**Product**
An automatic balancing machine for vehicle clutch pressure plates. It spins the clutch, measures the unbalance and welds on steel correction weights by itself.

**Who needs it**
Clutch makers and rebuilders. They now balance by hand, and results vary with the operator. Each machine is built to order around one customer's clutches.

**Work**
- Clutches 260 to 480 mm across, up to 30 kg, loaded by hand or hoist
- Seat for the clutch 900 to 1,100 mm above the floor
- Measuring speed 600 rpm
- Result better than G6.3 (ISO 21940-11) at 2,500 rpm in service
- Corrects up to 2,500 g·mm with no more than two weights
- No more than 60 s from start button to finished clutch, with two weights
- Change to another clutch size within 15 minutes
- On emergency stop or power failure, the clutch stays gripped and no tool sinks

**Site**
- Welding shop: spatter, dust, fumes
- Floor space 1.9 m wide by 1.6 m deep with electrical doors shut; height 1.9 m
- Mass under 2.5 t, for the usual forklift; no foundation
- 380 V three-phase, 14 kW, five-pole 32 A CEE socket
- Compressed air at 6 bar; CO2 through an 8 mm hose

**Business**
- 20 machines a year
- Selling price about €60,000; parts and labour no more than €35,000

**Our shop**
- We are machine builders: plate work, machining and assembly
- Largest face we can mill in one setting: 1.1 m square
- No money for casting patterns, moulds or dies

**Design reasoning**

## What G6.3 means at the spindle

At 2,500 rpm (262 rad/s), G6.3 allows a mass centre 6.3 / 262 = 0.024 mm off the axis. For a 30 kg clutch that is 720 g·mm. At the measuring speed of 600 rpm (62.8 rad/s) it pulls with 0.00072 × 62.8² = 2.8 N. The machine must read less than 3 N on a spindle that also carries 300 N of clutch and a belt's pull. Then it must weld at 250 A on the same spindle without harming its bearings.

## A spindle that sways one way only

A soft suspension, run above its resonance, gives a large signal, but that signal changes with each clutch's mass. I choose a stiff one, so that the reading follows the force.

The spindle housing bolts to a sway block. Two upright 42CrMo4 plates, 10 mm thick, join this to an anchor block on the left wall. A window leaves each plate two leaves, 95 mm high and 237 mm long. Across the plates the four leaves give 4 × 12EI/L³ = 6.0 N/µm. The swaying mass is about 125 kg with the largest clutch, so resonance lies near 35 Hz against 10 Hz running.

The 2.8 N moves the spindle 0.47 µm, or 0.03 mm/s. The moving-coil pickup turns that into 3 mV. Lighter clutches give proportionally less.

## Driving it without disturbing it

A motor hung under the spindle would add 20 kg to the swaying mass, together with its own vibration. It stands on the right wall instead and drives by a flat belt, whose pull runs along the leaves, where they are stiff. With 188 mm on the spindle, a 74 mm motor pulley would need 1,494 of the motor's 1,500 rpm and leave 0.4 % for the belt's creep. I use 76 mm: this gives 2.43 to 1, and 600 rpm needs 1,456.

The motor gives 45 N·m at the spindle, and the drive caps the peak at 63 N·m, which the belt can grip. A 30 kg disc of 480 mm has 0.86 kg·m², so the clutch alone takes 0.86 s to reach speed. A flat belt creeps, so a ring encoder on the spindle pulley sets the welding angle. Taper roller bearings 30210 and 30208 carry loads far below their ratings: about 2 kN, with belt tension and overhang, against 60 kN and more.

## Gripping every size

One chuck with enough stroke for 260 to 480 mm would need 110 mm on each jaw. I use a bought 140 mm chuck with 5 mm stroke and a set of top jaws for each clutch size, located by tongue and tenon and held by two screws each. The set drawn here closes from 305 to 295 mm.

Springs close the jaws with 1,500 N each and air opens them, so a stop cannot release the clutch. At 600 rpm a top jaw with its screws, 0.87 kg centred at 123 mm, pulls outward with 0.87 × 0.123 × 62.8² = 420 N.

## Two arms, from the sides

One arm cannot hold a weight and weld it. Two six-axis robots could, but they would take most of the €35,000. A bridge over the table would stand in the hoist's way. So two Cartesian arms of four axes each come in from left and right and meet behind the spindle. One grips the weight; the other brings the torch, tilted 50 degrees. The end plates of their X beams stay 24 mm apart.

The Y axes stand 980 mm apart on a 1,000 mm table, which suits our milling limit. Upright legs under the right axis would put their foot over the table's edge, so the legs lean outward by 27 degrees. Jaw posts for a 480 mm clutch would sweep a radius of about 286 mm and pass the nearest leg by about 12 mm.

## What each axis needs

- **Y:** about 19 kg, reaching 500 mm/s in 0.1 s, takes 95 N. The 400 W motor gives 359 N. The screw is 767 mm between bearings and whirls near 2,490 rpm. A 10 mm lead would turn it at 3,000 rpm; a 20 mm lead needs 1,500.
- **X:** about 11 kg takes 55 N of 362 N. On the torch arm, at full reach, this mass hangs at least 405 mm from the Y axis and rolls its carriage with more than 43 N·m, hence a wide rail with two runners.
- **Z:** about 7 kg weighs 70 N, against 362 N. A brake holds it.
- **Wrists:** 3 kg at the torch's tip, 262 mm out, takes 7.7 N·m. Motor and 50 to 1 reducer give 14.4 N·m, and the reducer is rated at 16. Both wrists have brakes.
- **Fingers:** 45 N on a weight of 13 g at most.
- **Pedestal:** a peak Y thrust of 1,077 N, shared by two 60 × 80 × 4 mm legs 295 mm high, bends them to about 7 MPa. Yaw from the beam's reach, at most 1,077 N × 0.405 m on legs 130 mm apart, adds about 50 MPa, but the sum stays far below the steel's 235 MPa.

## One weight at a time

A vibrating bowl would shake the floor of a measuring machine. Four upright stacks hold about 70 weights each, of 6, 9, 13 and 11 g. An air cylinder pushes a shuttle forward by 125 mm. Its nests are 5.5 mm deep and take one 5 mm weight from each stack; a 15 degree ramp lifts the next one clear.

Two equal weights, set at a chosen angle to each other, can make any smaller correction. Two of the largest side by side at 120 mm radius give 2 × 12.6 × 120 × 0.99 = 3,000 g·mm.

## Keeping 250 A out of the bearings

Current leaves the clutch through the top jaws, then through a braid from each jaw to the chuck's body. Two copper shoes close on the chuck's rim and lead it back to the welder. They stand on a phenolic plate. The gripper's crank and the torch holder are phenolic too, so the arms offer no second path. The fingers are copper, nickel-plated against spatter.

## Plate, profile and print

A cast base needs a pattern, which 20 a year will not repay. The base is welded from cut S235 plate, with 40 mm walls and a 50 mm floor. After welding, its top edges are milled in one plane for the bolted 40 mm table. The floor plate alone weighs 331 kg, low down; thicker plate would eat into the forklift's margin.

The six linear modules use catalogue aluminium profiles, sawn and given one milled seat for rail and motor block. This avoids a die and the price of finished axes. Carriages and end blocks are milled 6061. The spindle shaft is turned, then its bearing seats are ground; the housing is milled and its bearing seats are bored. Covers and cabinet are laser-cut sheet, bent where they need flanges. The motor hoods, 80 a year, are printed in PA12.

Motors, reducers, rails, screws, chuck, cylinders, welder and controls are bought; the measuring board is our own.

## Cables, assembly and service

Welder and wire feeder stand inside the base, and the cabinet hangs on its right wall; this saves floor. Each arm motor has one cable with a keyed plug. The cables rise in a conduit to each Y axis and pass through chains on Y, X and Z as far as each motor needs. The torch hose runs free.

The base is welded and levelled first. The spindle, built on the bench with its suspension, goes in from above, then the motor and belt, then the table. Chuck, feeder, pedestals and arms follow, and the screen and cabinet last. Except at the wrists, dowelled pairs are squared, then drilled and reamed together. In service, a jack screw tightens the belt, two nipples grease the spindle, and a star knob frees the torch. The base's front opening measures 600 × 605 mm, enough for an arm to reach the running belt, so a 3 mm steel cover closes it, held by four screws.

## Check against the brief

- **Clutch range:** partly met. Both tools reach the rims of 260 to 480 mm clutches, but only the 300 mm jaw set is designed. At the feeder the gripper passes a 480 mm clutch by only about 3 mm, and that set's posts must be turned away first. The sets for a customer's other sizes must still be drawn, and for 480 mm the jaws' greater outward pull worked out against the springs' 1,500 N.
- **30 kg:** met. Even with jaw arms reaching a 480 mm rim, weight and clamping force put about 70 MPa on their 30 × 11 mm section; C45 yields above 300 MPa.
- **Loading by hand or hoist:** met, but without a guard; drawn back, the gripper clears a 480 mm clutch by more than 50 mm.
- **600 rpm:** met; 1,456 of the motor's 1,500 rpm leave 3 % for the belt's creep, which is commonly about 1 %.
- **G6.3:** to be tested. Jaws must repeat well within 0.024 mm, yet their tenons have 0.06 mm of play: each must be pressed outward while it is screwed down, or fitted closer.
- **2,500 g·mm:** met, 3,000.
- **60 s:** to be tested; estimate 45 s.
- **15 minute change:** to be tested.
- **Seat height:** met, 978 mm within 900 to 1,100.
- **Stop:** met for the clutch; at 600 rpm the drawn set keeps over 1,000 N on each jaw. Z asks 0.06 N·m of its brake and the wrists 0.15 N·m; the makers' brake torques must still be checked. The vented gripper may drop its weight, so it needs a closing spring or a check valve.
- **Space:** met at the worst screen position, 1.62 × 1.37 m, 1.67 m high, but without a guard; places for this and for the fume fan must still be found.
- **Spatter, dust, fumes:** not met yet. Filters and a gasket protect the cabinet, but the linear modules are open along both sides of their covers, and there is no fume extraction. Before release, heat-resistant strips must close the modules' gaps, at the cost of some friction; the carriages clear the walls by only 2 mm, so it must be tried whether strips fold that flat. A suction nozzle with its own fan and filter must take the fumes away at the weld; its air flow has to be tested, so that the CO2 still covers the arc.
- **Mass:** met, 2,000 kg of 2,500, on four levelling feet rated at 800 kg each, without a foundation.
- **Supply:** met. Welding draws at most 9.9 kW, the arms are rated at 1.6 kW and the controls take 0.1 kW, while the spindle stands still. That leaves 2.4 kW for the fume fan. Plug, air and gas connections fit.
- **Cost:** not costed. Cartesian arms, welded base and catalogue profiles serve it, but suppliers' prices and our hours must be added up against the €35,000.
- **Shop limits:** met; the largest milled face is 1.0 m square, and nothing needs a pattern, mould or die.

Weak spots: there is no guard or welding screen round the arms and the clutch, and both must be added before use. Still to be worked out are doors that leave the hoist's way free, switches that stop spindle, arms and arc when a door opens, and a frame that stays within 1.9 × 1.6 m. Only the control keeps the arms off their pedestals and bars the lower part of the torch's Z stroke; fixed stops or safe position limits must take this over before release. At 50 degrees the torch has just 31 mm of lift from a weld, where its tip stands at about 1,006 mm; for covers that rise further beside it, the Z module must be mounted higher.

design.py (build123d, millimetres) builds the pieces and their assembly, and ends with product, the parts list, where each made piece names the folder of its shop programs. Part 1 of 6:

FILE: design.py
"""Vertical clutch balancer with a gripper arm, a welding arm and a weight feeder. Each piece has its origin on the datum of its unit."""
import math
from collections import defaultdict, namedtuple
from contextlib import contextmanager
from functools import cache, partial, wraps

from build123d import *


def grid(us, vs):
    return [(u, v) for u in us for v in vs]


def both(half, middle=0):
    return (middle - half, middle + half)


def ring(pcd, count, start=0):
    turns = [math.radians(start + 360 * k / count) for k in range(count)]
    return [(pcd / 2 * math.cos(a), pcd / 2 * math.sin(a)) for a in turns]


def shifted(points, du, dv):
    return [(u + du, v + dv) for u, v in points]


# ISO metric screws
PITCH = {3: 0.5, 4: 0.7, 5: 0.8, 6: 1, 8: 1.25, 10: 1.5, 12: 1.75, 16: 2, 20: 1.5, 22: 1.5, 25: 1.5}  # fine from M20
CLEARANCE = {3: 3.4, 4: 4.5, 5: 5.5, 6: 6.6, 8: 9, 10: 11, 12: 13.5}
COUNTERBORE = {3: 6.5, 4: 8, 5: 10, 6: 11, 8: 15}
CAP_HEAD = {3: 5.5, 4: 7, 5: 8.5, 6: 10, 8: 13, 10: 16, 12: 18}
BUTTON_HEAD = {3: 5.7, 4: 7.6, 5: 9.5, 6: 10.5}
HEX_KEY = {3: 2.5, 4: 3, 5: 4, 6: 5, 8: 6, 10: 8, 12: 10}
NUT = {4: (7, 3.2), 6: (10, 5.2), 8: (13, 6.8), 16: (24, 14.8)}  # across flats, height
CLINCH = {4: (5.4, 7.9, 2)}  # self-clinching nuts: the hole in the sheet, the body, its height
WASHER, LOCK_WASHER = (10.5, 20, 2), (6.4, 10, 0.7)  # ISO 7089 M10, and a toothed one for M6
Lug = namedtuple("Lug", "width thickness length tube bore barrel")
WELDING_LUG, EARTH_LUG = Lug(12, 2, 30, 7.5, 5.5, 11), Lug(10, 1.7, 23, 5.5, 3.8, 8)  # ring terminals M6 for 16 and 6 mm2
SUNK_HEAD = 2.24  # diameters, ISO 10642
LEAD_IN = 0.5
TIGHT, TAIL_TIGHT = 0.01, 0.009  # the interference of bearing seats, and of the ball screws' 8 mm tails
RUBBER_GRIP = 0.25  # by which the rim of a seal or a bush is larger than its seat, on the radius
INSIDE_R = 6.5  # corners that a 12 mm end mill leaves
Dowel = namedtuple("Dowel", "d length deep")  # ISO 8734, m6, and how deep it stands in the piece that keeps it
FRAME_DOWEL, FLANGE_DOWEL, MODULE_DOWEL, WRIST_DOWEL = Dowel(10, 40, 20), Dowel(8, 24, 12), Dowel(5, 20, 7), Dowel(5, 16, 10)

# Base: a weldment of heavy plate, the stiff ground that the spindle's sway is measured against; the walls' top edges are milled after welding
BASE = 500  # half the width and half the depth
BASE_Z, FLOOR_T, WALL_T = 80, 50, 40
TABLE_Z, TABLE_T, SKIN_T = 900, 40, 3
FLOOR_Z, WALL_TOP, INNER, FRONT = BASE_Z + FLOOR_T, TABLE_Z - TABLE_T, BASE - WALL_T, SKIN_T - BASE
BAY_W, BAY_Z, BAY_R, REBATE = 600, (170, 775), 15, 24
BAY_SCREWS = grid(both(BAY_W / 2 + REBATE / 2), (BAY_Z[0] - REBATE / 2, BAY_Z[1] + REBATE / 2))
SKIN_SCREWS = grid(both(420), (120, 330))
BULKHEAD_Y = (220, 240)
SIDE_HATCH, REAR_HATCH = ((-380, 160), (170, 500)), ((-350, 350), BAY_Z)
HATCH_LAP, HATCH_T = 30, 2
FEET, FOOT_D, FOOT_H, FOOT_STUD = grid(both(410), both(405)), 80, 35, 80
TABLE_SIDE_SCREWS = (-400, 0, 400)
TABLE_FRONT_SCREW, TABLE_REAR_SCREW = (0, FRONT + WALL_T / 2), (0, BASE - WALL_T / 2)
TABLE_SCREWS = [TABLE_FRONT_SCREW, TABLE_REAR_SCREW, *grid(both(BASE - WALL_T / 2), TABLE_SIDE_SCREWS)]
TABLE_DOWELS = [(WALL_T / 2 - BASE, -200), (BASE - WALL_T / 2, 200)]
CABLE_PORT, CABLE_PORT_D, BASE_EARTH = (120, 425), 110, (120, 310)  # y, z: from the bay to the cabinet, and the earth screw under it
LEAD_PORT, MAINS_PORT, PORT_D = (-385, 290), (390, 330), 60  # x, z in the bulkhead
DUCT_Z, DUCT_W, DUCT_H, DUCT_L, DUCT_PITCH = 208, 40, 48, 880, 17
DUCT_SCREWS = [(x, DUCT_Z) for x in (-400, 0, 400)]
MANIFOLD_AT, VALVE_PITCH, VALVES = (118, 90), 21, 5
MANIFOLD_SCREWS = grid(both(64), [0])
DUMP_VALVE_AT, PRESSURE_SWITCH_AT, FLOOR_UNIT_SCREWS = (-120, -40), (60, -40), grid([0], both(28))
AIR_UNIT_AT, AIR_UNIT_SCREWS, AIR_PORT = (-430, 500), grid(both(20), [45]), (-398, 440)  # x, z on the rear wall
GAS_VALVE_AT, GAS_PORT, TUBE_HOLE = (430, 500), (398, 440), 20
CONDUIT_ELBOWS = {"gripper": (-345, -215, 180), "torch": (335, -215, 0)}  # x, y, the way the mouth points
LEAD_ELBOWS = [(-425, -425, 45), (345, -425, 110)]
TORCH_GLAND = (430, 400)
AIR_HOLES = [(-185, -275), (185, -275), (-100, 430), (-236, 210)]

# Sheet metal
SHEET, BEND_R, CORNER_GAP, RELIEF = 2, 2, 0.3, 2
LID_GAP = SHEET + 0.3

# Button boxes and isolator
BOX_W, BOX_D, BOX_H = 170, 100, 65
BOX_X = BASE - BOX_W / 2
BUTTONS, BUTTON_HOLE, BUTTON_D = (-45, 0, 45), 22.3, 29.5  # 22 mm pilot devices, IEC 60947-5
BOX_SCREWS, BOX_SCREW_Z, BOX_CABLE_Z, BOX_SIDE_SCREW = both(60), 880, 850, 18
ISOLATOR_AT, BEZEL, BEZEL_T, BEZEL_CUP, BEZEL_WELL, BEZEL_DEPTH = (408, 748), 136, 6, 106, 96, 26
BEZEL_SCREWS, SWITCH_SCREWS, SWITCH_HOLE = grid(both(60), both(60)), grid(both(27.5), both(27.5)), 50

# Spindle: origin on its axis, at floor level
SPINDLE_Y, SPINDLE_HOLE = -160, 130  # the hole in the table, round the spindle's nose
HOUSING, HOUSING_Z, HOUSING_BORE = 125, (555, 855), 50
FLANGE_T, FLANGE_W, FLANGE_Z = 21, 180, 585
FLANGE_X = -HOUSING / 2 - FLANGE_T
FLANGE_BOLTS = grid(both(76), (620, 703, 807))
FLANGE_DOWELS = grid(both(76), [755])
RATING_PLATE, RATING_AT, RATING_SCREWS = (46, 80, 1), (15, 705), grid(both(19), both(36))
Taper = namedtuple("Taper", "bore outside width inner outer")
NOSE_BEARING, TAIL_BEARING = Taper(50, 90, 21.75, 20, 17), Taper(40, 80, 19.75, 18, 16)  # 30210 and 30208
NOSE_SEAT, TAIL_SEAT = HOUSING_Z[1] - 27, HOUSING_Z[0] + 25  # each cone turns 2.25 clear of its cap
NIPPLES = grid([0], (TAIL_SEAT + 4, NOSE_SEAT - 4))  # on the rear face; the grease arrives behind each cup
NOSE_SEAL, TAIL_SEAL, SEAL_W = (60, 80), (50, 72), 8
CAP_D, CAP_T, CAP_SPIGOT, CAP_SCREWS = 116, 10, 3, ring(104, 6)
NOSE_D, NOSE_Z, PILOT_D, PILOT_H, NOSE_SCREWS = 120, (890, 912), 60, 4, ring(100, 6, 30)
SHAFT_WAIST, SHAFT_BORE, SHAFT_END, SEAT_D, SEAT_TOP = 45, 20.5, 452, 35, 529
SPACER_Z, LOCK_NUT_D, LOCK_NUT_H, LOCK_THREAD = 543, 58, 11, 15
KEY_W, KEY_H, KEY_L, KEY_SUNK, SPINDLE_KEY_Z, MOTOR_KEY_Z = 10, 8, 32, 5, 492, 475  # DIN 6885 A
PULLEY_D, PULLEY_Z, PULLEY_HUB, PULLEY_SCREWS = 188, (464, 492), 56, ring(146, 6)
PULLEY_THREAD, PULLEY_NUT_D, PULLEY_NUT_H, PULLEY_SEAT_Z = 33, 52, 9, 468  # the nut draws the pulley up against its shoulder
ENCODER_RING, ENCODER_Z, ENCODER_GAP, HEAD_SCREWS = (50, 72), (518, 528), 0.5, grid(both(11.5), [46])
DRIVER_D, DRIVER_RIM, DRIVER_HUB, DRIVER_Z, WASHER_T = 76, 84, 62, (451, 495), 5
BELT_W, BELT_T, BELT_CENTRES = 24, 2.5, 260
BELT_PULL, CROWN, CROWN_W = 28, 0.5, 9  # N for each mm of width; the taper on each side of the large pulley keeps the belt on
ANCHOR_T, ANCHOR_SEAT = 80, 0.5  # the block lies so deep in a ground seat of the left wall
SWAY_X, ANCHOR_X = (FLANGE_X - 60, FLANGE_X), (-INNER - ANCHOR_SEAT, ANCHOR_T - INNER - ANCHOR_SEAT)
LEAF_T, LEAF_H, LEAF_CLAMP_T = 10, 95, 12
LEAF_SCREWS = shifted([*grid(both(18), (580, 634, 690, 830)), *grid([0], (607, 662, 716))], sum(SWAY_X) / 2, 0)
ANCHOR_SCREWS = grid(both(20, sum(ANCHOR_X) / 2), (580, 705, 830))
ANCHOR_BOLTS = grid(both(45), (610, 750, 800))
ANCHOR_DOWELS = grid([0], (590, 820))
PICKUP_Z, PICKUP_SCREWS, PICKUP_AXIS, PICKUP_L = 672, both(34), 49, 70
PICKUP_ARM, PICKUP_ARM_Y = (40, 200, 100, 10), -55  # a slice of angle 200 x 100 x 10, and where its heel lies
INDEX_X, INDEX_T, INDEX_Z, INDEX_SCREWS = -73, 4, 501, grid((-128, -100), [0])
MOTOR_Z, SLIDE_T, SHELF_T = 530, 15, 15
SHELF_Z, SHELF_X, SHELF_W = MOTOR_Z - SLIDE_T, 135, 300
SLIDE_L, SLIDE_W, SLIDE_SCREWS = 200, 260, grid(both(70), both(112))
JACK_W, JACK_H, JACK_SCREW, GUSSET = 40, 22, 40, 130  # a headless screw, which pushes the slide to the end of its slots

# Chuck and fixture
CHUCK_D, CHUCK_TOP, JAW_Z, JAW_W, JAW_STROKE = 140, 955, 958, 22, 5
JAW_SCREWS = grid((32, 54), [0])
JAW_TONGUE, JAW_TENON, JAW_GROOVE, JAW_PLAY = 12, (39, 47), 3, 0.02  # tongue and groove as in ISO 3442: the tongue's width, the cross tenon's place, the grooves' depth
JAW_FIT = 0.06  # a top jaw's milled groove is so much wider, and its tenon so much narrower, than the standard size
JAW_LEAD, JAW_LEAD_ANGLE = 8, 30  # the lead-in of a post
JAW_BRAID, CHUCK_BRAIDS = (43, 967.5), ring(80, 3, 60)  # where the braids are screwed on
O_RING, O_RING_CORD, O_RING_GLAND, CHUCK_PORT = 29, 2.5, (3.4, 2), (8, 12)  # face seal round the air inlet
ARM_W, ARM_R, ARM_Z, POST, POST_R, POST_TOP = 30, (20, 70), (967, 978), 45, 170, 995
PIN_THREAD, PIN_HEAD, TRIM_PLUG = (8, 8), (10, 12), 25  # the pin weighs what the set screws in the other two posts do

# Twin-rod air cylinders, 16 mm bore
Slide = namedtuple("Slide", "length stroke")
EARTH_SLIDE, FEED_SLIDE = Slide(110, 25), Slide(185, 125)
SLIDE_BODY, SLIDE_RODS, SLIDE_NOSE, NOSE_TAPS = (54, 24), 14, 12, grid(both(7), [12])

# Welding return contacts
EARTH_X, EARTH_Y, EARTH_T = 248, (-150, 100), 12
EARTH_SCREWS, SHOE_L, SHOE_W, SHOE_Z = grid(both(228), (-130, 80)), 24, 40, (3, 33)
EARTH_GAP = 20  # the shoes meet the chuck with 5 mm of stroke to spare
EARTH_HOLE = CHUCK_D + 10  # the chuck turns 5 mm clear of the plate
PART_SENSOR_AT, PART_SENSOR_SCREWS = (-95, 82), grid(both(17), [0])  # inside the rim of the smallest clutch
EARTH_R = CHUCK_D / 2 + EARTH_GAP + SHOE_L + SLIDE_NOSE

# Weight feeder: origin on the table, under the middle of the magazine
FEEDER_AT = (-36, 235)
POSTS, POST_W, POST_RIB, POST_T, POST_WEB, GROOVE = (-73, -45, -10, 33, 73), 14, 18, 12, 8, 5
POST_H, POST_FOOT, POST_RIBS = 353, 88, (122, 177, 232, 287, 342)
BED_W, BED_Y, BED_Z, RISER_W = 200, (-25, 150), (35, 49), 20
BED_SCREWS, BRIDGE_SCREWS = grid(both(90), (45, 130)), grid(both(91), both(15))
BRIDGE_D, BRIDGE_H, SHUTTLE_W, SHUTTLE_T, SHUTTLE_Y, RUN_GAP = 50, 40, 146, 10, (-42, 140), 0.3
DOG_T, DOG_SCREWS, WEIGHT_T, WEIGHT_W, POST_PIN, POST_PINS = 14, both(18), 5, 11.5, (4, 30), both(9)
NEST_L, NEST_H, NEST_CHAMFER = 40, 5.5, 1
RAMP_L, RAMP_ANGLE, RAMP_R = 6.5, 15, 5  # so flat that a dry weight rides up it
DOG_FLOAT, SHOULDER = 1, (6, 12, 5, 9.5)  # the shuttle lies on its bed alone; shoulder screws ISO 7379: shoulder, its length, thread, its length
JUNCTION_AT, JUNCTION, JUNCTION_SCREWS = (-236, 235), (190, 80, 64), grid(both(80), [48])

# Servo motors: square frame, length, pilot, bolt circle, flange screw, shaft, its length
Motor = namedtuple("Motor", "frame length pilot pcd screw shaft reach brake")
SPINDLE_MOTOR = Motor(180, 245, 114.3, 200, 12, 35, 79, False)
Y_MOTOR, X_MOTOR = Motor(60, 99, 50, 70, 4, 14, 30, False), Motor(60, 80, 50, 70, 4, 14, 30, False)
Z_MOTOR, WRIST_MOTOR = Motor(40, 76, 30, 46, 4, 8, 25, True), Motor(60, 76, 50, 70, 4, 8, 25, True)
SOCKET_OUT, SOCKET_BACK, PLUG_THREAD = 3, 20, (12, 1, 6)  # a motor's socket: how far it stands out, its place from the rear end, its thread M12 x 1
PLUG_BODY, PLUG_L, PLUG_HOLE, ANGLED_PLUG = 16, 32, 22, (14, 26)  # the angled plug's outlet: its height and its reach

# Linear modules: x along the travel from the bearing block, y across, z up from the mounting face
Guide = namedtuple("Guide", "rail rail_h rows width height length holes screw thread blocks")
WIDE_15 = Guide(42, 9.5, both(11.5), 60, 16, 54, (20, 45), 4, 4.2, both(27.5))  # MGW15C
WIDE_12 = Guide(24, 8.5, (0,), 40, 14, 46, (15, 28), 3, 3.6, (-22.5, 24))  # MGW12C
RAIL_PITCH, RAIL_SINK, RAIL_START, RAIL_FIRST_HOLE = 40, 4.5, 6, 21
RAIL_SHOULDER, RAIL_PLAY = 1.5, 0.5  # the depth of the rail's milled seat, and its room on the side away from the shoulder
SCREW_D, JOURNAL, JOURNAL_L, DRIVE_END, DRIVE_L, TAIL_L = 12, 10, 26, 8, 39, 9
NUT_D, NUT_L, NUT_FLANGE, NUT_SCREWS = 22, 26, 10, grid(both(14), both(8))
Ball = namedtuple("Ball", "bore outside width")
FIXED_BEARING, FREE_BEARING = Ball(10, 26, 8), Ball(8, 22, 7)  # 7000 in pairs and 608
RETAINER, RETAINER_SCREWS, BUFFER_D, BUFFER_T = (5, 42, 30), grid(both(17), both(9)), 28, 5
CLAMP_GAP = 0.3  # the paired bearings stand so far out of their block
RUNNER_SCREW, RUNNER_SPARE = 25, 0.6  # a carriage's screws, and how far they end above the floor of the runners' threads
COUPLING_D, COUPLING_X, SHAFT_TIP, WINDOW_X, WINDOW_W = 26, (-57, -27), 44, -21, 31
MOTOR_FLANGE, END_T, END_LIP, COVER_T, COVER_SCREW_Y, HOOD_T, HOOD_H = 12, 13, 3, 2, 13, 2.5, 70


class Module(namedtuple("Module", "width floor channel rib wall height cover shoulder ear ear_screw carriage buffer stroke lead speed guide motor hood mounts mount_screw")):
    """channel, rib, cover and ear are half widths; buffer is the stop at the motor's end; speed is the drive's limit in mm/s; hood is its length and its chamfer."""
    axis = property(lambda m: m.floor + m.guide.height + 13)
    wall_top = property(lambda m: m.axis + 3)
    deck = property(lambda m: m.axis + 15)
    top = property(lambda m: m.height + 4)
    near = property(lambda m: RETAINER[0] + m.buffer + NUT_FLANGE + m.carriage / 2)
    room = property(lambda m: m.near + m.stroke + m.carriage / 2 + BUFFER_T)
    motor_x = property(lambda m: -SHAFT_TIP - m.motor.reach)
    start = property(lambda m: m.motor_x + MOTOR_FLANGE)
    ear_holes = property(lambda m: grid(both(m.carriage / 2 - 13 if m.ear_screw < 6 else 22), both((m.cover + 1 + m.ear) / 2)))
    rail_holes = property(lambda m: grid(range(RAIL_FIRST_HOLE, int(m.room) - 10, RAIL_PITCH), m.guide.rows))
    guide_holes = property(lambda m: grid(both(m.guide.holes[0] / 2), both(m.guide.holes[1] / 2)))
    runner_head = property(lambda m: m.floor + m.guide.height - m.guide.thread + RUNNER_SPARE + RUNNER_SCREW)
    block_holes = property(lambda m: grid((-11, -46), both(m.channel - 7)))
    end_holes = property(lambda m: grid(both((m.channel + m.rib) / 2), [12]))
    cover_holes = property(lambda m: grid((WINDOW_X / 2, m.room + (END_T - END_LIP) / 2), both(COVER_SCREW_Y)))
    plug_x = property(lambda m: m.motor_x - m.motor.length + SOCKET_BACK)


# The long Y screw has a coarse lead, so that it turns well under its whirling speed
Y = Module(105, 8, 31.5, 40, 4, 60, 41, 7, 54, 6, 130, BUFFER_T, 600, 20, 500, WIDE_15, Y_MOTOR, (120, 15), tuple(grid((-20, 190, 560, 735), both(44))), 5)
X = Module(80, 8, 31.5, 40, 4, 60, 34, 6, 44, 5, 110, 30, 245, 10, 500, WIDE_15, X_MOTOR, (113, 6), tuple(grid((20, 110, 195), both(26))), 5)
Z = Module(54, 7, 21.5, 27, 3, 55, 21, 3, 30, 4, 90, BUFFER_T, 165, 5, 250, WIDE_12, Z_MOTOR, None, tuple(grid((50, 102), both(16.5))), 4)
Y_DOWELS = grid((20, 700), [44])
HOOD_WINDOW = (-150, -120), (24, 50)  # on the Y hood's inner side

# Arms: side is -1 for the gripper arm and 1 for the torch arm
ARM_CENTRE, ARM_SPREAD, Y_BASE = 30, 490, 1240
LEG, LEG_WALL, LEG_LEAN, LEG_Y = (60, 80), 4, 27, (-100, 30)  # at the feeder's nests the gripper's wrist motor passes 10 mm behind the rear leg
FOOT_PLATE, FOOT_OFFSET, FOOT_BOLTS = (130, 370, 25), 18, grid((-40, 0, 40), both(165))
FOOT_DOWELS = [(20, -165), (-20, 165)]
TOP_T, TOP_X = 20, (-92, Y.room + END_T)
TOP_HEADS = 5.5  # the Y module's screws are sunk so deep: the gripper's wrist rises to 3 mm under the plate
LEG_H = Y_BASE - TOP_T - TABLE_Z - FOOT_PLATE[2]
LEG_RUN = LEG_H * math.tan(math.radians(LEG_LEAN))
RIB_H, RIB_T, RIB_Y = 62, 10, -122
Arm = namedtuple("Arm", "name side y_datum y x z holders")  # where the Y module's datum lies, where the three carriages stand, and where the conduit is held
GRIPPER_ARM, TORCH_ARM = Arm("gripper", -1, 348, -68, 125, 130, (590, 420)), Arm("torch", 1, -213, 102, 138, 84, (-10, 340))
CONDUIT_D, CONDUIT_R, ELBOW_H, HOLDER_OUT, HOLDER_SCREW = 23, 100, 17.5, 19, 14
SADDLE, SADDLE_T, SADDLE_X, BEAM_INSET, BEAM_Y, BEAM_Z, SADDLE_SHIFT = (75, 100), 12, (-100, 270), 60, 25, 62, 8
CROSS_T, CROSS_TONGUE, Z_DROP, TOOL_T = 12, 126, 76, 10

# Cable chains: height, width and link pitch
CHAIN_H, CHAIN_W, CHAIN_PITCH, CHAIN_SCREWS = 20, 32, 20, both(8)
Y_CHAIN_OUT, Y_CHAIN_R, Y_CHAIN_SPAN, TRAY_L, TRAY_END, TRAY_SCREWS = 80, 45, 352, 400, 30, (55, 200, 345)
X_CHAIN_Z, X_CHAIN_R, X_CHAIN_FIXED, X_CHAIN_LOOP = 14, 28, 70, 215
Z_CHAIN_OUT, Z_CHAIN_LOOP, Z_CHAIN_FIXED = 90, -118, 22
STRAP_T, STRAP_IN, STRAP_SCREWS, ANGLE_L, ANGLE_SCREW_Z = 5, 43, both(13), 70, 14

# Wrists: origin on the gearhead's face, z along its output
GEAR_FRAME, GEAR_BODY, GEAR_L, GEAR_PILOT, GEAR_FLANGE, GEAR_NOSE, GEAR_RATIO = 60, 38, 64, 50, 40, 16, 50
GEAR_SCREWS = ring(70, 4, 45)
FLANGE_SCREWS, FLANGE_PIN, FLANGE_SUNK = ring(31.5, 4, 45), ring(31.5, 1), 2  # ISO 9409-1-31.5-4-M5; each tool is centred on the flange's rim
TOOL_BACK = GEAR_NOSE - FLANGE_SUNK
LEFT_WRIST, RING_PLATE, RING_SCREWS = (-60, -46, -190), 64, both(12)
CRANK_L, CRANK_R, CRANK_DROP, GRIPPER_SCREWS = 56, 23, 37, grid((32, 48), [0])
GRIPPER_X, GRIPPER_W, GRIPPER_H, GUARD_L, GUARD_D = (20, 98), 40, 42, 18, 57
GRIPPER_Z, JAW_X = -CRANK_DROP - GRIPPER_H / 2, GRIPPER_X[1] + GUARD_L
FINGER_T, FINGER_GAP, FINGER_H, FINGER_END, FINGER_TIP, FINGER_DROP = 8, 18, 26, 176, 8, 106
FINGER_SCREWS = grid([JAW_X + 11], both(6, GRIPPER_Z))
RIGHT_WRIST, TORCH_TILT = (-146, 0, -165), 36
TORCH_ARM_R, TORCH_ARM_T, HUB_D, HUB_T = 22.5, 12, 44, 3
HOLDER_X, HOLDER_T, HOLDER_Z, HOLDER_SCREWS = (-18, 24), 40, (-110, -78), grid([-11], (-104, -84))
TORCH_AT, TORCH_D, TORCH_L = (8, -34), 24, 262  # it is drawn out in front of the hub's screw heads
TORCH_COLLAR, TORCH_BEND_R, TORCH_BEND, HOSE_D = (27, 6), 100, 30, 12  # the collar seats on the holder; the rear end sweeps past the hub to the hose
TORCH_TOP = HOLDER_Z[1] + TORCH_COLLAR[1]

# Screen arm: origin on the wall joint's axis, at floor level
SWING_AT, SWING_TURN, SWING_L, SWING_RANGE = (612, -315), 20, 248, (-90, 8)
BARREL_D, BARREL_Z, JOINT_Z, WALL_PAD = 100, (376, 632), 500, (45, 140, 134)
WALL_PAD_Z, WALL_PAD_SCREWS = 424, grid(both(58), both(50))
PROFILE, PROFILE_R, PROFILE_WALL, SOCKET, REACH_Z, REACH_X, REACH_SEAM = 55, 6, 6, 70, (520, 620), (62, 190), 126
REACH_MID, REACH_SETS = 576, grid((85, 110, 145, 170), [0])
COLUMN_Z, ELBOW_TOP, COUPLING_Z, SCREEN_Z = (630, 1340), 696, (1268, 1372), 1408
ELBOW_SETS, COUPLING_SETS, LEVER_Z = grid(both(14), (650, 680)), grid(both(14), (1285, 1322)), 1382
SCREEN_TURN, SCREEN_RANGE, CONSOLE, CONSOLE_SCREWS = -17, (-60, 120), (345, 262, 125), ring(80, 4, 45)
PANEL, PANEL_CUTOUT, PANEL_STUDS, DISPLAY = (301, 227), (265, 195), grid(both(141), both(104)), (211, 158)
PANEL_LAMP, FACET_H = (-138, 0), 3
CAP_SEAM_Z, CAP_SLANT, CAP_SCREW_Z, CAP_SCREW_TURN, BARREL_SEAMS = 600, 9, 584, 40, (388, 470)
LID_LIP, LID_SCREW, CONSOLE_LID_SCREWS, CONSOLE_PLATE, CONSOLE_HOLE = 20, 12, both(120), (240, 80, 6), 42

# Electrical cabinet: x to the rear, y up, z out from the base's right wall
CABINET, CABINET_AT = (600, 570, 190), (150, 615)
CABINET_BOLTS, MOUNT_PLATE, MOUNT_X, MOUNT_Z = grid((-225, 255), (-245, 195)), (520, 520, 4), 15, 8
CABINET_PORT = (CABLE_PORT[0] - CABINET_AT[0], CABLE_PORT[1] - CABINET_AT[1])
CABINET_SCREWS, MAINS_GLAND = both(200), (-150, 40)
PLUG_D, PLUG_RUN = 76, 260
CABINET_EARTH, LID_EARTH, DOOR_EARTH, STUD_L, STUD_FLANGE = (-272, -190), (-250, -165), (-120, 70), 12, (13, 1.5)
FAN_AT, FAN, FAN_HOLE, FAN_SCREWS = (95, 98), 150, 121, grid(both(66), both(66))
DOOR, DOOR_X, DOOR_Y, DOOR_T, DOOR_AJAR = (560, 450), -288, 55, 3, 40
DOOR_GAP, HINGE_Y, HINGE_SCREWS, HINGE_LEAF, HINGE_T = 8, both(165), both(16), 15, 3  # the leaf: from the pin to the screws
OPENING, GASKET_W, GASKET_T, GASKET_OUT = ((-245, 255), both(200)), 12, 11, 3  # the shut door squeezes the gasket to DOOR_GAP
LOCK_X, LOCK_HOLE, LOCK_CAM, LOCK_SQUARE = 235, 22.5, (35, 16, 3), 8
DIN_RAIL, DIN_CROWN, DIN_H, DIN_T = 35, 27, 7.5, 1  # top-hat rail EN 60715
Rail = namedtuple("Rail", "name length at screws")
LONG_RAIL, SHORT_RAIL = Rail("Long DIN rail", 410, [(-38, -30)], (-195, 0, 195)), Rail("Short DIN rail", 110, [(-150, -190), (90, -180)], both(40))
Device = namedtuple("Device", "width height depth places clips")  # one that clips to a rail has no feet
SERVO_DRIVE = Device(42, 150, 135, grid(range(-190, 147, 48), [140]), False)
SPINDLE_DRIVE, LINE_FILTER = Device(70, 170, 135, [(210, 125)], False), Device(60, 110, 60, [(190, -180)], False)
BREAKER, SERVO_BREAKER = Device(54, 85, 70, grid((-213, -158), [-30]), True), Device(54, 85, 70, [(-103, -30)], True)
CONTROL_BREAKER, CONTACTOR = Device(36, 85, 70, [(-57, -30)], True), Device(45, 80, 90, [(-14, -30)], True)
SAFETY_RELAY, PLC = Device(24, 100, 110, [(23, -30)], True), Device(130, 90, 80, [(101, -30)], True)
TERMINALS, SUPPLY = Device(90, 45, 45, SHORT_RAIL.at[:1], True), Device(40, 110, 115, SHORT_RAIL.at[1:], True)
DEVICES = {"Servo drive": SERVO_DRIVE, "Spindle drive": SPINDLE_DRIVE, "Breaker": BREAKER, "Servo breaker": SERVO_BREAKER, "Control breaker": CONTROL_BREAKER,
           "Contactor": CONTACTOR, "Safety relay": SAFETY_RELAY, "PLC": PLC, "Power supply": SUPPLY, "Line filter": LINE_FILTER, "Terminal rail": TERMINALS}
BOARD, BOARD_AT, BOARD_SCREWS, BOARD_STANDOFF = (90, 100, 1.6), (215, -45), grid(both(39), both(44)), 10
BOARD_PLUG_X, BOARD_PLUG_Y = 16, 42

# Welding set, behind the bulkhead
WELDER, WELDER_AT, WELDER_SCREWS = (440, 190, 340), (-90, 350), grid(both(232), both(70))
WIRE_FEEDER_AT, WIRE_FEEDER_SCREWS, SPOOL_AT, SPOOL_SCREWS = (220, 660), grid(both(60), both(50)), (-60, 640), grid(both(36), [0])


# ---------------------------------------------------------------- features

WAYS = {"+X": (1, 0, 0), "-X": (-1, 0, 0), "+Y": (0, 1, 0), "-Y": (0, -1, 0), "+Z": (0, 0, 1), "-Z": (0, 0, -1)}
UP, DOWN = (Align.CENTER, Align.CENTER, Align.MIN), (Align.CENTER, Align.CENTER, Align.MAX)
CUT = Mode.SUBTRACT
Drilling = namedtuple("Drilling", "kind at out d depth through size")
building = []


def piece(function):
    """Builds a piece once, and keeps with it its holes, its threads and its blank: the shape before any hole is drilled."""
    @cache
    @wraps(function)
    def built(*sizes):
        building.append({"holes": [], "threads": []})
        part = function(*sizes)
        part.features = {"blank": Part(part.wrapped), **building.pop()}
        return part
    return built


def spots(way, level, points):
    """Places on the face that looks this way; the points give the other two coordinates in the order x, y, z."""
    k = "XYZ".index(way[1])
    return [Location(Plane((*p[:k], level, *p[k:]), x_dir=(0, 1, 0) if k == 0 else (1, 0, 0), z_dir=WAYS[way])) for p in points]


def block(xs, ys, zs, mode=Mode.ADD):
    with Locations(tuple(sum(span) / 2 for span in (xs, ys, zs))):
        Box(*(abs(b - a) for a, b in (xs, ys, zs)), mode=mode)


def rods(axis, span, points, d, mode=Mode.ADD):
    with Locations(*spots("+" + axis, min(span), points)):
        Cylinder(d / 2, max(span) - min(span), align=UP, mode=mode)


def prism(axis, span, face, mode=Mode.ADD):
    """Extrudes a sketch along an axis; the sketch gives the other two coordinates in the order x, y, z."""
    plane = {"X": Plane.YZ.offset(span[0]), "Y": Plane.XZ.offset(-span[0]), "Z": Plane.XY.offset(span[0])}[axis]
    extrude(plane * face, amount=span[1] - span[0], dir=WAYS["+" + axis], mode=mode)


def outline(*corners):
    """A polygon; a third number rounds that corner."""
    with BuildSketch() as sketch:
        Polygon(*[c[:2] for c in corners], align=None)
        for u, v, radius in (c for c in corners if len(c) == 3):
            fillet(sketch.vertices().sort_by_distance((u, v, 0))[0], radius)
    return sketch.sketch


def symmetric(*half):
    """A polygon from its right half."""
    return outline(*half, *[(-c[0], *c[1:]) for c in reversed(half)])


def window(us, vs, radius=0):
    return outline(*[(u, v, radius) if radius else (u, v) for u, v in ((us[0], vs[0]), (us[1], vs[0]), (us[1], vs[1]), (us[0], vs[1]))])


def square(side, radius=0, at=(0, 0)):
    return window(both(side / 2, at[0]), both(side / 2, at[1]), radius)


def octagon(side, corner):
    half = side / 2
    return symmetric((half - corner, -half), (half, corner - half), (half, half - corner), (half - corner, half))


def hexagon(flats):
    return outline(*ring(flats / math.cos(math.radians(30)), 6))


def turned(*profile, arc=360, start=0, mode=Mode.ADD):
    """Revolves a profile of (radius, z) about Z."""
    revolve(Rot(0, 0, start) * (Plane.XZ * outline(*profile)), Axis.Z, arc, mode=mode)


def thread(male, d, pitch, place, length):
    start = place.position
    building[-1]["threads"].append({"male": male, "d": d, "pitch": pitch, "from": list(start), "to": list(start - place.z_axis.direction * length)})


def sink(kind, places, d, depth, through, size=None):
    building[-1].setdefault("blank", Part(BuildPart._get_context().part.wrapped))
    building[-1]["holes"] += [Drilling(kind, tuple(p.position), tuple(p.z_axis.direction), d, depth, through, size) for p in places]
    with Locations(*places):
        Cylinder(d / 2, depth, align=DOWN, mode=CUT)


def drill(places, d, depth, through=True):
    sink("drill", places, d, depth, through)


def clear(places, m, depth):
    drill(places, CLEARANCE[m], depth)


def tap(places, m, depth, through=False):
    """A thread, at its major diameter; a blind one is drilled three pitches deeper."""
    sink("tap", places, m, depth, through, PITCH[m])
    if not through:
        with Locations(*places):
            Cylinder((m - PITCH[m]) / 2, depth + 3 * PITCH[m], align=DOWN, mode=CUT)
    for place in places:
        thread(False, m, PITCH[m], place, depth)


def clinch_holes(places, m):
    drill(places, CLINCH[m][0], SHEET)


def counterbore(places, m, depth, head):
    clear(places, m, depth)
    sink("counterbore", places, COUNTERBORE[m], head, False)


def countersink(places, m, depth):
    sink("countersink", places, CLEARANCE[m], depth, True, SUNK_HEAD * m)
    with Locations(*places):
        Cone(0, SUNK_HEAD * m / 2, SUNK_HEAD * m / 2, align=DOWN, mode=CUT)


def seat(places, d, depth, through=False):
    """A bored or reamed H7 seat with a lead-in."""
    sink("seat", places, d, depth, through, LEAD_IN)
    with Locations(*places):
        Cone(d / 2, d / 2 + LEAD_IN, LEAD_IN, align=DOWN, mode=CUT)


def dowel_seats(places, dowel):
    """Reamed in the piece that keeps the dowels, with room for the air under them."""
    seat(places, dowel.d, dowel.deep + 2)


def recess(places, d, depth, through=False):
    """A milled round pocket."""
    sink("recess", places, d, depth, through)


def tray(width, height, **flanges):
    """Bent sheet: its outside lies on z = 0 and its flanges (east, north, west, south: their heights) stand up in +z."""
    building[-1]["tray"] = width, height
    sides, bend = ("east", "north", "west", "south"), BEND_R + SHEET
    reach = dict(zip(sides, (width / 2, height / 2) * 2))
    flat = {s: reach[s] - bend * (s in flanges) for s in sides}
    wide = {s: reach[s] - (SHEET + CORNER_GAP) * (s in flanges) for s in sides}
    block((-flat["west"], flat["east"]), (-flat["south"], flat["north"]), (0, SHEET))
    for side, depth in flanges.items():
        k, out = sides.index(side), reach[side]
        before, after = sides[k - 1], sides[(k + 1) % 4]
        with BuildPart(mode=Mode.PRIVATE) as flange:
            rods("Y", (-flat[before], flat[after]), [(out - bend, bend)], 2 * bend)
            rods("Y", (-flat[before], flat[after]), [(out - bend, bend)], 2 * BEND_R, CUT)
            block((out - bend, out), (-flat[before], flat[after]), (0, bend), Mode.INTERSECT)
            block((out - SHEET, out), (-flat[before], flat[after]), (bend, depth))
            block((out - SHEET, out), (-wide[before], wide[after]), (bend + RELIEF, depth))
        add(Rot(0, 0, 90 * k) * flange.part)


CENTRE = [(0, 0)]


# ---------------------------------------------------------------- base

def hatch_screws(hatch):
    (u0, u1), (v0, v1) = hatch
    lap = HATCH_LAP / 2
    return grid((u0 - lap, (u0 + u1) / 2, u1 + lap), (v0 - lap, v1 + lap))


def arm_x(side):
    return ARM_CENTRE + side * ARM_SPREAD


def foot_x(side):
    return arm_x(side) - side * (LEG_RUN - FOOT_OFFSET)


def slide_screws(slide):
    return grid((12 - slide.length, -12), [0])


BOX_HOLES = [(side * BOX_X + x, BOX_SCREW_Z) for side in (-1, 1) for x in BOX_SCREWS]
BOX_CABLES = grid(both(BOX_X), [BOX_CABLE_Z])
ANCHOR_PAD = both(FLANGE_W / 2 + 2, SPINDLE_Y), (HOUSING_Z[0] - 2, WALL_TOP)  # it runs out at the wall's top edge
FEED_SLIDE_Y = SHUTTLE_Y[0] + DOG_T + SLIDE_NOSE


@piece
def make_floor_plate():
    with BuildPart() as plate:
        block(both(INNER), (FRONT + WALL_T, INNER), (BASE_Z, FLOOR_Z))
        tap(spots("-Z", BASE_Z, FEET), 16, FLOOR_T, through=True)
        tap(spots("+Z", FLOOR_Z, shifted(MANIFOLD_SCREWS, *MANIFOLD_AT)), 5, 12)
        tap(spots("+Z", FLOOR_Z, shifted(FLOOR_UNIT_SCREWS, *DUMP_VALVE_AT) + shifted(FLOOR_UNIT_SCREWS, *PRESSURE_SWITCH_AT)), 5, 12)
        tap(spots("+Z", FLOOR_Z, shifted(WELDER_SCREWS, *WELDER_AT)), 8, 16)
    return plate.part


@piece
def make_front_wall():
    ys = (FRONT, FRONT + WALL_T)
    with BuildPart() as wall:
        block(both(BASE), ys, (BASE_Z, WALL_TOP))
        prism("Y", ys, window(both(BAY_W / 2), BAY_Z, BAY_R), CUT)
        prism("Y", ys, square(BEZEL_CUP + 2, 6, ISOLATOR_AT), CUT)
        tap(spots("-Y", FRONT, BAY_SCREWS + SKIN_SCREWS), 6, 16)
        tap(spots("-Y", FRONT, shifted(BEZEL_SCREWS, *ISOLATOR_AT)), 5, 12)
        drill(spots("-Y", FRONT, BOX_CABLES), 12, WALL_T)
        tap(spots("+Z", WALL_TOP, [TABLE_FRONT_SCREW]), 12, 24)
    return wall.part


@piece
def make_rear_wall():
    with BuildPart() as wall:
        block(both(BASE), (INNER, BASE), (BASE_Z, WALL_TOP))
        prism("Y", (INNER, BASE), window(*REAR_HATCH, BAY_R), CUT)
        tap(spots("+Y", BASE, hatch_screws(REAR_HATCH)), 6, 14)
        tap(spots("+Y", BASE, shifted(AIR_UNIT_SCREWS, *AIR_UNIT_AT) + shifted(AIR_UNIT_SCREWS, *GAS_VALVE_AT)), 5, 12)
        drill(spots("+Y", BASE, [AIR_PORT, GAS_PORT]), TUBE_HOLE, WALL_T)
        tap(spots("+Z", WALL_TOP, [TABLE_REAR_SCREW]), 12, 24)
    return wall.part


@piece
def make_left_wall():
    with BuildPart() as wall:
        block((-BASE, -INNER), (FRONT + WALL_T, INNER), (BASE_Z, WALL_TOP))
        prism("X", (-BASE, -INNER), window(*SIDE_HATCH, BAY_R), CUT)
        tap(spots("-X", -BASE, hatch_screws(SIDE_HATCH)), 6, 14)
        block((ANCHOR_X[0], -INNER), *ANCHOR_PAD, CUT)
        countersink(spots("-X", -BASE, shifted(ANCHOR_BOLTS, SPINDLE_Y, 0)), 12, WALL_T)
        seat(spots("-X", -BASE, shifted(ANCHOR_DOWELS, SPINDLE_Y, 0)), FRAME_DOWEL.d, WALL_T, through=True)
        tap(spots("+Z", WALL_TOP, grid([WALL_T / 2 - BASE], TABLE_SIDE_SCREWS)), 12, 24)
        dowel_seats(spots("+Z", WALL_TOP, TABLE_DOWELS[:1]), FRAME_DOWEL)
    return wall.part


@piece
def make_right_wall():
    with BuildPart() as wall:
        block((INNER, BASE), (FRONT + WALL_T, INNER), (BASE_Z, WALL_TOP))
        rods("X", (INNER, BASE), [CABLE_PORT], CABLE_PORT_D, CUT)
        tap(spots("+X", BASE, shifted(CABINET_BOLTS, *CABINET_AT) + shifted(WALL_PAD_SCREWS, SWING_AT[1], WALL_PAD_Z)), 8, 20)
        drill(spots("+X", BASE, [(SWING_AT[1], WALL_PAD_Z)]), 25, WALL_T)
        tap(spots("-X", INNER, [BASE_EARTH]), 6, 12)
        tap(spots("+Z", WALL_TOP, grid([BASE - WALL_T / 2], TABLE_SIDE_SCREWS)), 12, 24)
        dowel_seats(spots("+Z", WALL_TOP, TABLE_DOWELS[1:]), FRAME_DOWEL)
    return wall.part


@piece
def make_bulkhead():
    thickness = BULKHEAD_Y[1] - BULKHEAD_Y[0]
    with BuildPart() as wall:
        block(both(INNER), BULKHEAD_Y, (FLOOR_Z, WALL_TOP - 40))  # leads pass over its top edge
        rods("Y", BULKHEAD_Y, [LEAD_PORT, MAINS_PORT], PORT_D, CUT)
        tap(spots("-Y", BULKHEAD_Y[0], DUCT_SCREWS), 5, thickness, through=True)
        tap(spots("+Y", BULKHEAD_Y[1], shifted(WIRE_FEEDER_SCREWS, *WIRE_FEEDER_AT) + shifted(SPOOL_SCREWS, *SPOOL_AT)), 6, 13)
    return wall.part


@piece
def make_motor_shelf():
    zs = (SHELF_Z - SHELF_T, SHELF_Z)
    with BuildPart() as shelf:
        block((SHELF_X, INNER), both(SHELF_W / 2), zs)
        prism("Z", zs, window(both(60, BELT_CENTRES), both(50), 45), CUT)
        tap(spots("+Z", SHELF_Z, shifted(SLIDE_SCREWS, BELT_CENTRES, 0)), 10, SHELF_T, through=True)
    return shelf.part


@piece
def make_shelf_gusset():
    with BuildPart() as gusset:
        prism("Y", both(SHELF_T / 2), outline((0, 0), (-GUSSET, 0), (-GUSSET, -15), (-15, -GUSSET), (0, -GUSSET)))
    return gusset.part


@piece
def make_jack_lug():
    with BuildPart() as lug:
        block((0, SHELF_T), both(JACK_W / 2), (0, JACK_H))
        tap(spots("-X", 0, [(0, 9)]), 8, SHELF_T, through=True)
    return lug.part


@piece
def make_table():
    face = partial(spots, "+Z", TABLE_Z)
    with BuildPart() as table:
        block(both(BASE), (FRONT, BASE), (WALL_TOP, TABLE_Z))
        rods("Z", (WALL_TOP, TABLE_Z), [(0, SPINDLE_Y)], SPINDLE_HOLE, CUT)
        countersink(face(TABLE_SCREWS), 12, TABLE_T)
        tap(face(shifted(FOOT_BOLTS, foot_x(-1), 0) + shifted(FOOT_BOLTS, foot_x(1), 0)), 12, 24)
        seat(face(TABLE_DOWELS), FRAME_DOWEL.d, TABLE_T, through=True)
        dowel_seats(face(shifted(FOOT_DOWELS, foot_x(-1), 0) + shifted(FOOT_DOWELS, foot_x(1), 0)), FRAME_DOWEL)
        tap(face(shifted(EARTH_SCREWS, 0, SPINDLE_Y) + shifted(BED_SCREWS, *FEEDER_AT)), 8, 24)
        tap(face([(FEEDER_AT[0], FEEDER_AT[1] + FEED_SLIDE_Y - x) for x, _ in slide_screws(FEED_SLIDE)] + shifted(JUNCTION_SCREWS, *JUNCTION_AT)), 5, 13)
        tap(face([at[:2] for at in CONDUIT_ELBOWS.values()]), 25, TABLE_T, through=True)
        tap(face([at[:2] for at in (*LEAD_ELBOWS, TORCH_GLAND)]), 20, TABLE_T, through=True)
        drill(face(AIR_HOLES), TUBE_HOLE, TABLE_T)
        tap(spots("-Y", FRONT, BOX_HOLES), 6, 14)
    return table.part


@piece
def make_front_skin():
    ys = (-BASE, FRONT)
    with BuildPart() as skin:
        block(both(BASE), ys, (BASE_Z, TABLE_Z))
        prism("Y", ys, window(both(BAY_W / 2 + REBATE), (BAY_Z[0] - REBATE, BAY_Z[1] + REBATE), 8), CUT)
        prism("Y", ys, square(BEZEL_CUP + 2, 6, ISOLATOR_AT), CUT)
        clear(spots("-Y", -BASE, SKIN_SCREWS + BOX_HOLES), 6, SKIN_T)
        clear(spots("-Y", -BASE, shifted(BEZEL_SCREWS, *ISOLATOR_AT)), 5, SKIN_T)
        drill(spots("-Y", -BASE, BOX_CABLES), 12, SKIN_T)
    return skin.part


@piece
def make_front_cover():
    """It closes the bay, flush with the front skin, and keeps hands off the belt."""
    lap = REBATE - 1  # it clears the skin by 1 mm all round
    with BuildPart() as cover:
        prism("Y", (-BASE, FRONT), window(both(BAY_W / 2 + lap), (BAY_Z[0] - lap, BAY_Z[1] + lap), 8))
        clear(spots("-Y", -BASE, BAY_SCREWS), 6, SKIN_T)
    return cover.part


def hatch_cover(hatch):
    (u0, u1), (v0, v1) = hatch
    with BuildPart() as cover:
        prism("Z", (0, HATCH_T), window((u0 - HATCH_LAP, u1 + HATCH_LAP), (v0 - HATCH_LAP, v1 + HATCH_LAP), 10))
        with BuildSketch():  # vents
            with Locations(((u0 + u1) / 2, v0 + 110)), GridLocations(130, 18, 3, 8):
                SlotOverall(100, 6)
        extrude(amount=HATCH_T, mode=CUT)
        clear(spots("+Z", HATCH_T, hatch_screws(hatch)), 6, HATCH_T)
    return cover.part


@piece
def make_side_cover():
    return hatch_cover(SIDE_HATCH)


@piece
def make_rear_cover():
    return hatch_cover(REAR_HATCH)


@piece
def make_levelling_foot():
    with BuildPart() as foot:
        turned((0, 0), (FOOT_D / 2, 0), (FOOT_D / 2, 5), (14, 20), (8, 22), (8, FOOT_H + FOOT_STUD - 1), (7, FOOT_H + FOOT_STUD), (0, FOOT_H + FOOT_STUD))
        prism("Z", (FOOT_H - 9, FOOT_H), hexagon(24))
        thread(True, 16, PITCH[16], Pos(0, 0, FOOT_H + FOOT_STUD), FOOT_STUD)
    return foot.part


@piece
def make_button_box():
    """Upside down: its top lies on z = 0, and north is its front."""
    with BuildPart() as box:
        tray(BOX_W, BOX_D, east=BOX_H, west=BOX_H, north=BOX_H)
        drill(spots("-Z", 0, grid(BUTTONS, [0])), BUTTON_HOLE, SHEET)
        for way, x in zip(("-X", "+X"), both(BOX_W / 2)):
            clear(spots(way, x, [(0, BOX_H - BOX_SIDE_SCREW)]), 4, SHEET)
    return box.part


@piece
def make_box_bracket():
    """The button box's floor and back."""
    width, depth = BOX_W - 2 * SHEET, BOX_D - 2 * LID_GAP
    with BuildPart() as bracket:
        tray(width, depth, east=BOX_SIDE_SCREW + 10, west=BOX_SIDE_SCREW + 10, north=BOX_H - 8)
        clear(spots("+Y", depth / 2, grid(BOX_SCREWS, [BOX_SCREW_Z - TABLE_Z + BOX_H])), 6, SHEET)
        drill(spots("+Y", depth / 2, [(0, BOX_CABLE_Z - TABLE_Z + BOX_H)]), 12, SHEET)
        for way, x in zip(("-X", "+X"), both(width / 2)):
            clinch_holes(spots(way, x, [(-LID_GAP, BOX_SIDE_SCREW)]), 4)
    return bracket.part


@piece
def make_button_barrel():
    with BuildPart() as barrel:
        turned((0, -14), (11, -14), (11, 0), (BUTTON_D / 2, 0), (BUTTON_D / 2, 5), (13, 6), (13, 4), (0, 4))
        thread(True, 22, PITCH[22], Pos(0, 0, -1), 13)
    return barrel.part


@piece
def make_button_cap():
    with BuildPart() as cap:
        turned((0, 4), (13, 4), (13, 13, 3), (0, 14))
    return cap.part


@piece
def make_mushroom_head():
    with BuildPart() as head:
        turned((0, 4), (13, 4), (13, 18), (20, 20), (20, 28, 4), (0, 31))
    return head.part


@piece
def make_contact_block():
    with BuildPart() as contacts:
        rods("Z", (-18, -SHEET), CENTRE, 29)
        block(both(13), both(17), (-44, -18))
        tap(spots("+Z", -SHEET, CENTRE), 22, 13, through=True)
    return contacts.part

@piece
def make_isolator_bezel():
    floor = -BEZEL_DEPTH - BEZEL_T
    with BuildPart() as bezel:
        prism("Z", (0, BEZEL_T), square(BEZEL, 4))
        prism("Z", (floor, 0), square(BEZEL_CUP, 8))
        prism("Z", (-BEZEL_DEPTH, BEZEL_T), square(BEZEL_WELL, INSIDE_R), CUT)
        prism("Z", (floor, 0), square(SWITCH_HOLE, INSIDE_R), CUT)
        clear(spots("+Z", BEZEL_T, BEZEL_SCREWS), 5, BEZEL_T)
        tap(spots("+Z", -BEZEL_DEPTH, SWITCH_SCREWS), 4, BEZEL_T, through=True)
    return bezel.part


@piece
def make_isolator_body():
    with BuildPart() as body:
        prism("Z", (0, 4), square(68, 4))
        prism("Z", (-62, 0), square(SWITCH_HOLE - 2, 8))
        clear(spots("+Z", 4, SWITCH_SCREWS), 4, 4)
    return body.part


@piece
def make_isolator_handle():
    with BuildPart() as handle:
        turned((0, 4), (31, 4), (29, 13, 2), (0, 13))
        prism("Z", (13, 28), window(both(27), both(6), 5))
    return handle.part


@piece
def make_wiring_duct():
    """Its back lies on z = 0."""
    with BuildPart() as duct:
        block(both(DUCT_L / 2), both(DUCT_H / 2), (0, DUCT_W))
        block(both(DUCT_L / 2), both(DUCT_H / 2 - 2), (2, DUCT_W - 2), CUT)
        with BuildSketch(Plane.XY.offset(8)):
            with GridLocations(DUCT_PITCH, DUCT_H, DUCT_L // DUCT_PITCH, 2):
                Rectangle(7, DUCT_H - 10)
        extrude(amount=DUCT_W, mode=CUT)
        screws = shifted(DUCT_SCREWS, 0, -DUCT_Z)
        drill(spots("+Z", DUCT_W, screws), 12, 2)
        clear(spots("+Z", 2, screws), 5, 2)
    return duct.part


VALVE_X = [VALVE_PITCH * (k - VALVES // 2) for k in range(VALVES)]


@piece
def make_valve_manifold():
    with BuildPart() as manifold:
        block(both(72), both(30), (0, 22))
        for x in VALVE_X:
            prism("X", both(9, x), outline((-45, 22), (32, 22), (32, 56), (-14, 56), (-14, 50), (-45, 50, 3)))
        rods("Z", (56, 68), grid(VALVE_X, (0, 20)), 12)  # push-in fittings
        rods("Z", (58, 68), grid(VALVE_X, (0, 20)), 4, CUT)
        clear(spots("+Z", 22, MANIFOLD_SCREWS), 5, 22)
    return manifold.part


@piece
def make_blanking_plug():
    """It shuts the second outlet of the chuck's valve; the fitting's mouth lies on z = 0."""
    with BuildPart() as plug:
        turned((0, -10), (1.5, -10), (2 + TIGHT, -9), (2 + TIGHT, 2), (3, 2), (3, 14, 1), (0, 14))
    return plug.part


@piece
def make_dump_valve():
    """Without current it shuts the supply and vents all that lies behind it; the air runs along x."""
    with BuildPart() as valve:
        block(both(20), both(35), (0, 4))
        block(both(20), both(20), (4, 30))
        rods("X", both(32), [(0, 11)], 14)  # push-in fittings
        rods("X", both(32), [(0, 11)], 5, CUT)
        prism("Z", (30, 52), square(22, 3, (6, 0)))  # coil
        rods("Z", (30, 48), [(-13, 0)], 11)  # silencer
        clear(spots("+Z", 4, FLOOR_UNIT_SCREWS), 5, 4)
    return valve.part


@piece
def make_pressure_switch():
    """The chuck's air passes its two fittings."""
    with BuildPart() as switch:
        block(both(18), both(35), (0, 4))
        prism("Z", (4, 30), window(both(18), both(16), 3))
        rods("Z", (30, 40), grid(both(10), [0]), 12)
        rods("Z", (22, 40), grid(both(10), [0]), 2.5, CUT)
        rods("X", both(11), [(0, 22)], 3, CUT)
        clear(spots("+Z", 4, FLOOR_UNIT_SCREWS), 5, 4)
    return switch.part


@piece
def make_air_unit():
    """Filter, regulator and gauge on their bracket, whose back lies on y = 0."""
    with BuildPart() as unit:
        block(both(28), (0, 3), (-15, 55))
        block(both(21), (3, 56), both(15))
        rods("Z", (-95, -15), [(0, 35)], 36)
        rods("Z", (15, 32), [(0, 35)], 30)
        rods("Y", (56, 72), CENTRE, 38)
        clear(spots("+Y", 3, AIR_UNIT_SCREWS), 5, 3)
    return unit.part


@piece
def make_gas_valve():
    """Valve, coil and two hose nipples on their bracket, whose back lies on y = 0."""
    with BuildPart() as valve:
        block(both(28), (0, 3), (-15, 55))
        block(both(14), (3, 48), both(12))
        prism("Z", (12, 36), square(26, 3, (0, 35)))
        rods("X", both(32), [(35, 0)], 8)
        rods("X", both(32), [(35, 0)], 4, CUT)
        clear(spots("+Y", 3, AIR_UNIT_SCREWS), 5, 3)
    return valve.part


@piece
def make_torch_gland():
    with BuildPart() as gland:
        turned((6, -9), (10, -9), (10, 0), (12, 0), (12, 27, 4), (6, 27))
        prism("Z", (0, 6.5), hexagon(25))
        rods("Z", (0, 6.5), CENTRE, 12, CUT)
        thread(True, 20, PITCH[20], Pos(0, 0, 0), 9)
    return gland.part


@piece
def make_elbow_gland(m):
    """A screw-in swept elbow, whose mouth points along +x."""
    radius = 0.7 * m
    with BuildPart() as gland:
        rods("Z", (-12, 0), CENTRE, m)
        rods("Z", (0, 3), CENTRE, m + 6)
        for d, mode in ((m + 1, Mode.ADD), (m - 4, CUT)):
            with BuildSketch(mode=Mode.PRIVATE) as section:
                Circle(d / 2)
            revolve(section.sketch, Axis((radius, 0, 0), (0, 1, 0)), 90, mode=mode)
            rods("X", (radius, m + 4), [(0, radius)], d, mode)
        rods("Z", (-12, 0), CENTRE, m - 4, CUT)
        thread(True, m, PITCH[m], Pos(0, 0, 0), 12)
    return gland.part


@piece
def make_bush(hole, bore, length):
    """A rubber sleeve that lines a hole; its lip lies on z = 0."""
    r, lip = hole / 2 + RUBBER_GRIP, hole / 2 + (2.5 if hole <= TUBE_HOLE else 5)
    with BuildPart() as bush:
        turned((bore / 2, -length), (r - 0.8, -length), (r, 2 - length), (r, 0), (lip, 0), (lip, 2, 1), (bore / 2, 2))
    return bush.part


@piece
def make_welder():
    length, depth, height = WELDER
    with BuildPart() as welder:
        prism("X", both(length / 2), outline((-depth / 2, 0), (depth / 2, 0), (depth / 2, height, 12), (-depth / 2, height, 12)))
        block(both(length / 2 + 24), both(depth / 2 - 15), (0, 4))
        rods("X", both(length / 2 + 14), grid(both(45), [90]), 30)  # welding sockets and mains inlet
        with BuildSketch(Plane.XZ.offset(-depth / 2)):
            with Locations((0, 130)), GridLocations(130, 18, 3, 8):
                SlotOverall(100, 8)
        extrude(amount=4, mode=CUT)
        clear(spots("+Z", 4, WELDER_SCREWS), 8, 4)
    return welder.part


@piece
def make_wire_feeder():
    """Gear motor, two rollers, pressure arm and torch inlet on an insulating plate, whose back lies on y = 0."""
    with BuildPart() as feeder:
        block(both(70), (0, 5), both(60))
        block(both(48), (5, 50), both(45))
        rods("Z", (-150, -45), [(0, 36)], 58)
        rods("Y", (50, 68), grid([0], both(20)), 39)
        prism("Y", (68, 74), outline((-46, 30), (-10, 6, 8), (40, 12), (40, 36, 8), (-46, 42)))
        rods("Z", (0, 70), [(-38, 62)], 10)
        rods("Z", (58, 70), [(-38, 62)], 28)
        block((-48, -28), (50, 68), both(10))
        block((24, 48), (50, 68), both(10))
        rods("X", (48, 90), [(59, 0)], 28)
        clear(spots("+Y", 5, WIRE_FEEDER_SCREWS), 6, 5)
    return feeder.part


@piece
def make_spool_hub():
    with BuildPart() as hub:
        turned((0, 0), (45, 0), (45, 5), (29, 5), (29, 30), (25.3, 30), (25.3, 80), (20, 80), (20, 98), (19, 99), (0, 99))
        thread(True, 40, 3, Pos(0, 0, 99), 18)
        clear(spots("+Z", 5, SPOOL_SCREWS), 6, 5)
    return hub.part


@piece
def make_wire_spool():
    with BuildPart() as spool:  # D200 spool, ISO 544
        turned((25.5, 30), (100, 30), (100, 34), (88, 34), (88, 81), (100, 81), (100, 85), (25.5, 85))
    return spool.part


# ---------------------------------------------------------------- servo motors and bearings

def motor_holes(motor):
    return ring(motor.pcd, 4, 45)


def motor_ear(motor):
    return 18 if motor.frame > 100 else 6


def rotor_profile(motor, play):
    """Magnets, brake disc and encoder disc on the shaft; with play, the room that they turn in."""
    r, length, shaft = motor.frame / 4, motor.length, motor.shaft / 2 + play / 10
    discs = [(-0.18, -0.58, r), *([(-0.68, -0.72, 1.3 * r)] if motor.brake else []), (-0.86, -0.88, 0.9 * r)]
    steps = [p for a, b, radius in discs for p in ((shaft, a * length + play), (radius + play, a * length + play), (radius + play, b * length - play), (shaft, b * length - play))]
    return [(0, motor.reach), (shaft - LEAD_IN, motor.reach), (shaft, motor.reach - LEAD_IN), *steps[:-1], (0, steps[-1][1])]


@piece
def make_motor_case(motor):
    """Stator, housing and encoder cap; the flange's face lies on z = 0, and the plug looks to -y."""
    frame, ear, cap = motor.frame, motor_ear(motor), -0.8 * motor.length
    with BuildPart() as case:
        prism("Z", (cap, 0), octagon(frame, frame / 20))
        prism("Z", (-motor.length, cap), octagon(frame - 1, frame / 8))
        rods("Z", (0, 3), CENTRE, motor.pilot - 0.04)
        for x, y in motor_holes(motor):  # room for the flange screws
            out = frame / 2 - CAP_HEAD[motor.screw] * 0.6
            prism("Z", (-motor.length, -ear), square(frame, CAP_HEAD[motor.screw] / 2, (x + math.copysign(out, x), y + math.copysign(out, y))), CUT)
        if frame > 100:  # cooling ribs
            with BuildSketch(Plane.XY.offset(cap)):
                with PolarLocations(frame / 2, 4), GridLocations(1, 14, 1, 7):
                    Rectangle(10, 7)
            extrude(amount=-cap - ear - 10, mode=CUT)
        face, z = -frame / 2 - SOCKET_OUT, SOCKET_BACK - motor.length
        block(both(max(frame / 6, 8)), (face, -frame / 2 + 2), both(8, z))
        if motor is not SPINDLE_MOTOR:
            m, pitch, depth = PLUG_THREAD
            rods("Y", (face, face + depth + 2), [(0, z)], m, CUT)
            thread(False, m, pitch, spots("-Y", face, [(0, z)])[0], depth + 2)
        turned(*rotor_profile(motor, 0.5), mode=CUT)
        clear(spots("+Z", 0, motor_holes(motor)), motor.screw, ear)
    return case.part


@piece
def make_motor_rotor(motor):
    with BuildPart() as rotor:
        turned(*rotor_profile(motor, 0))
        if motor is SPINDLE_MOTOR:
            key_seat(MOTOR_Z - MOTOR_KEY_Z)
            tap(spots("+Z", motor.reach, CENTRE), 12, 24)
    return rotor.part
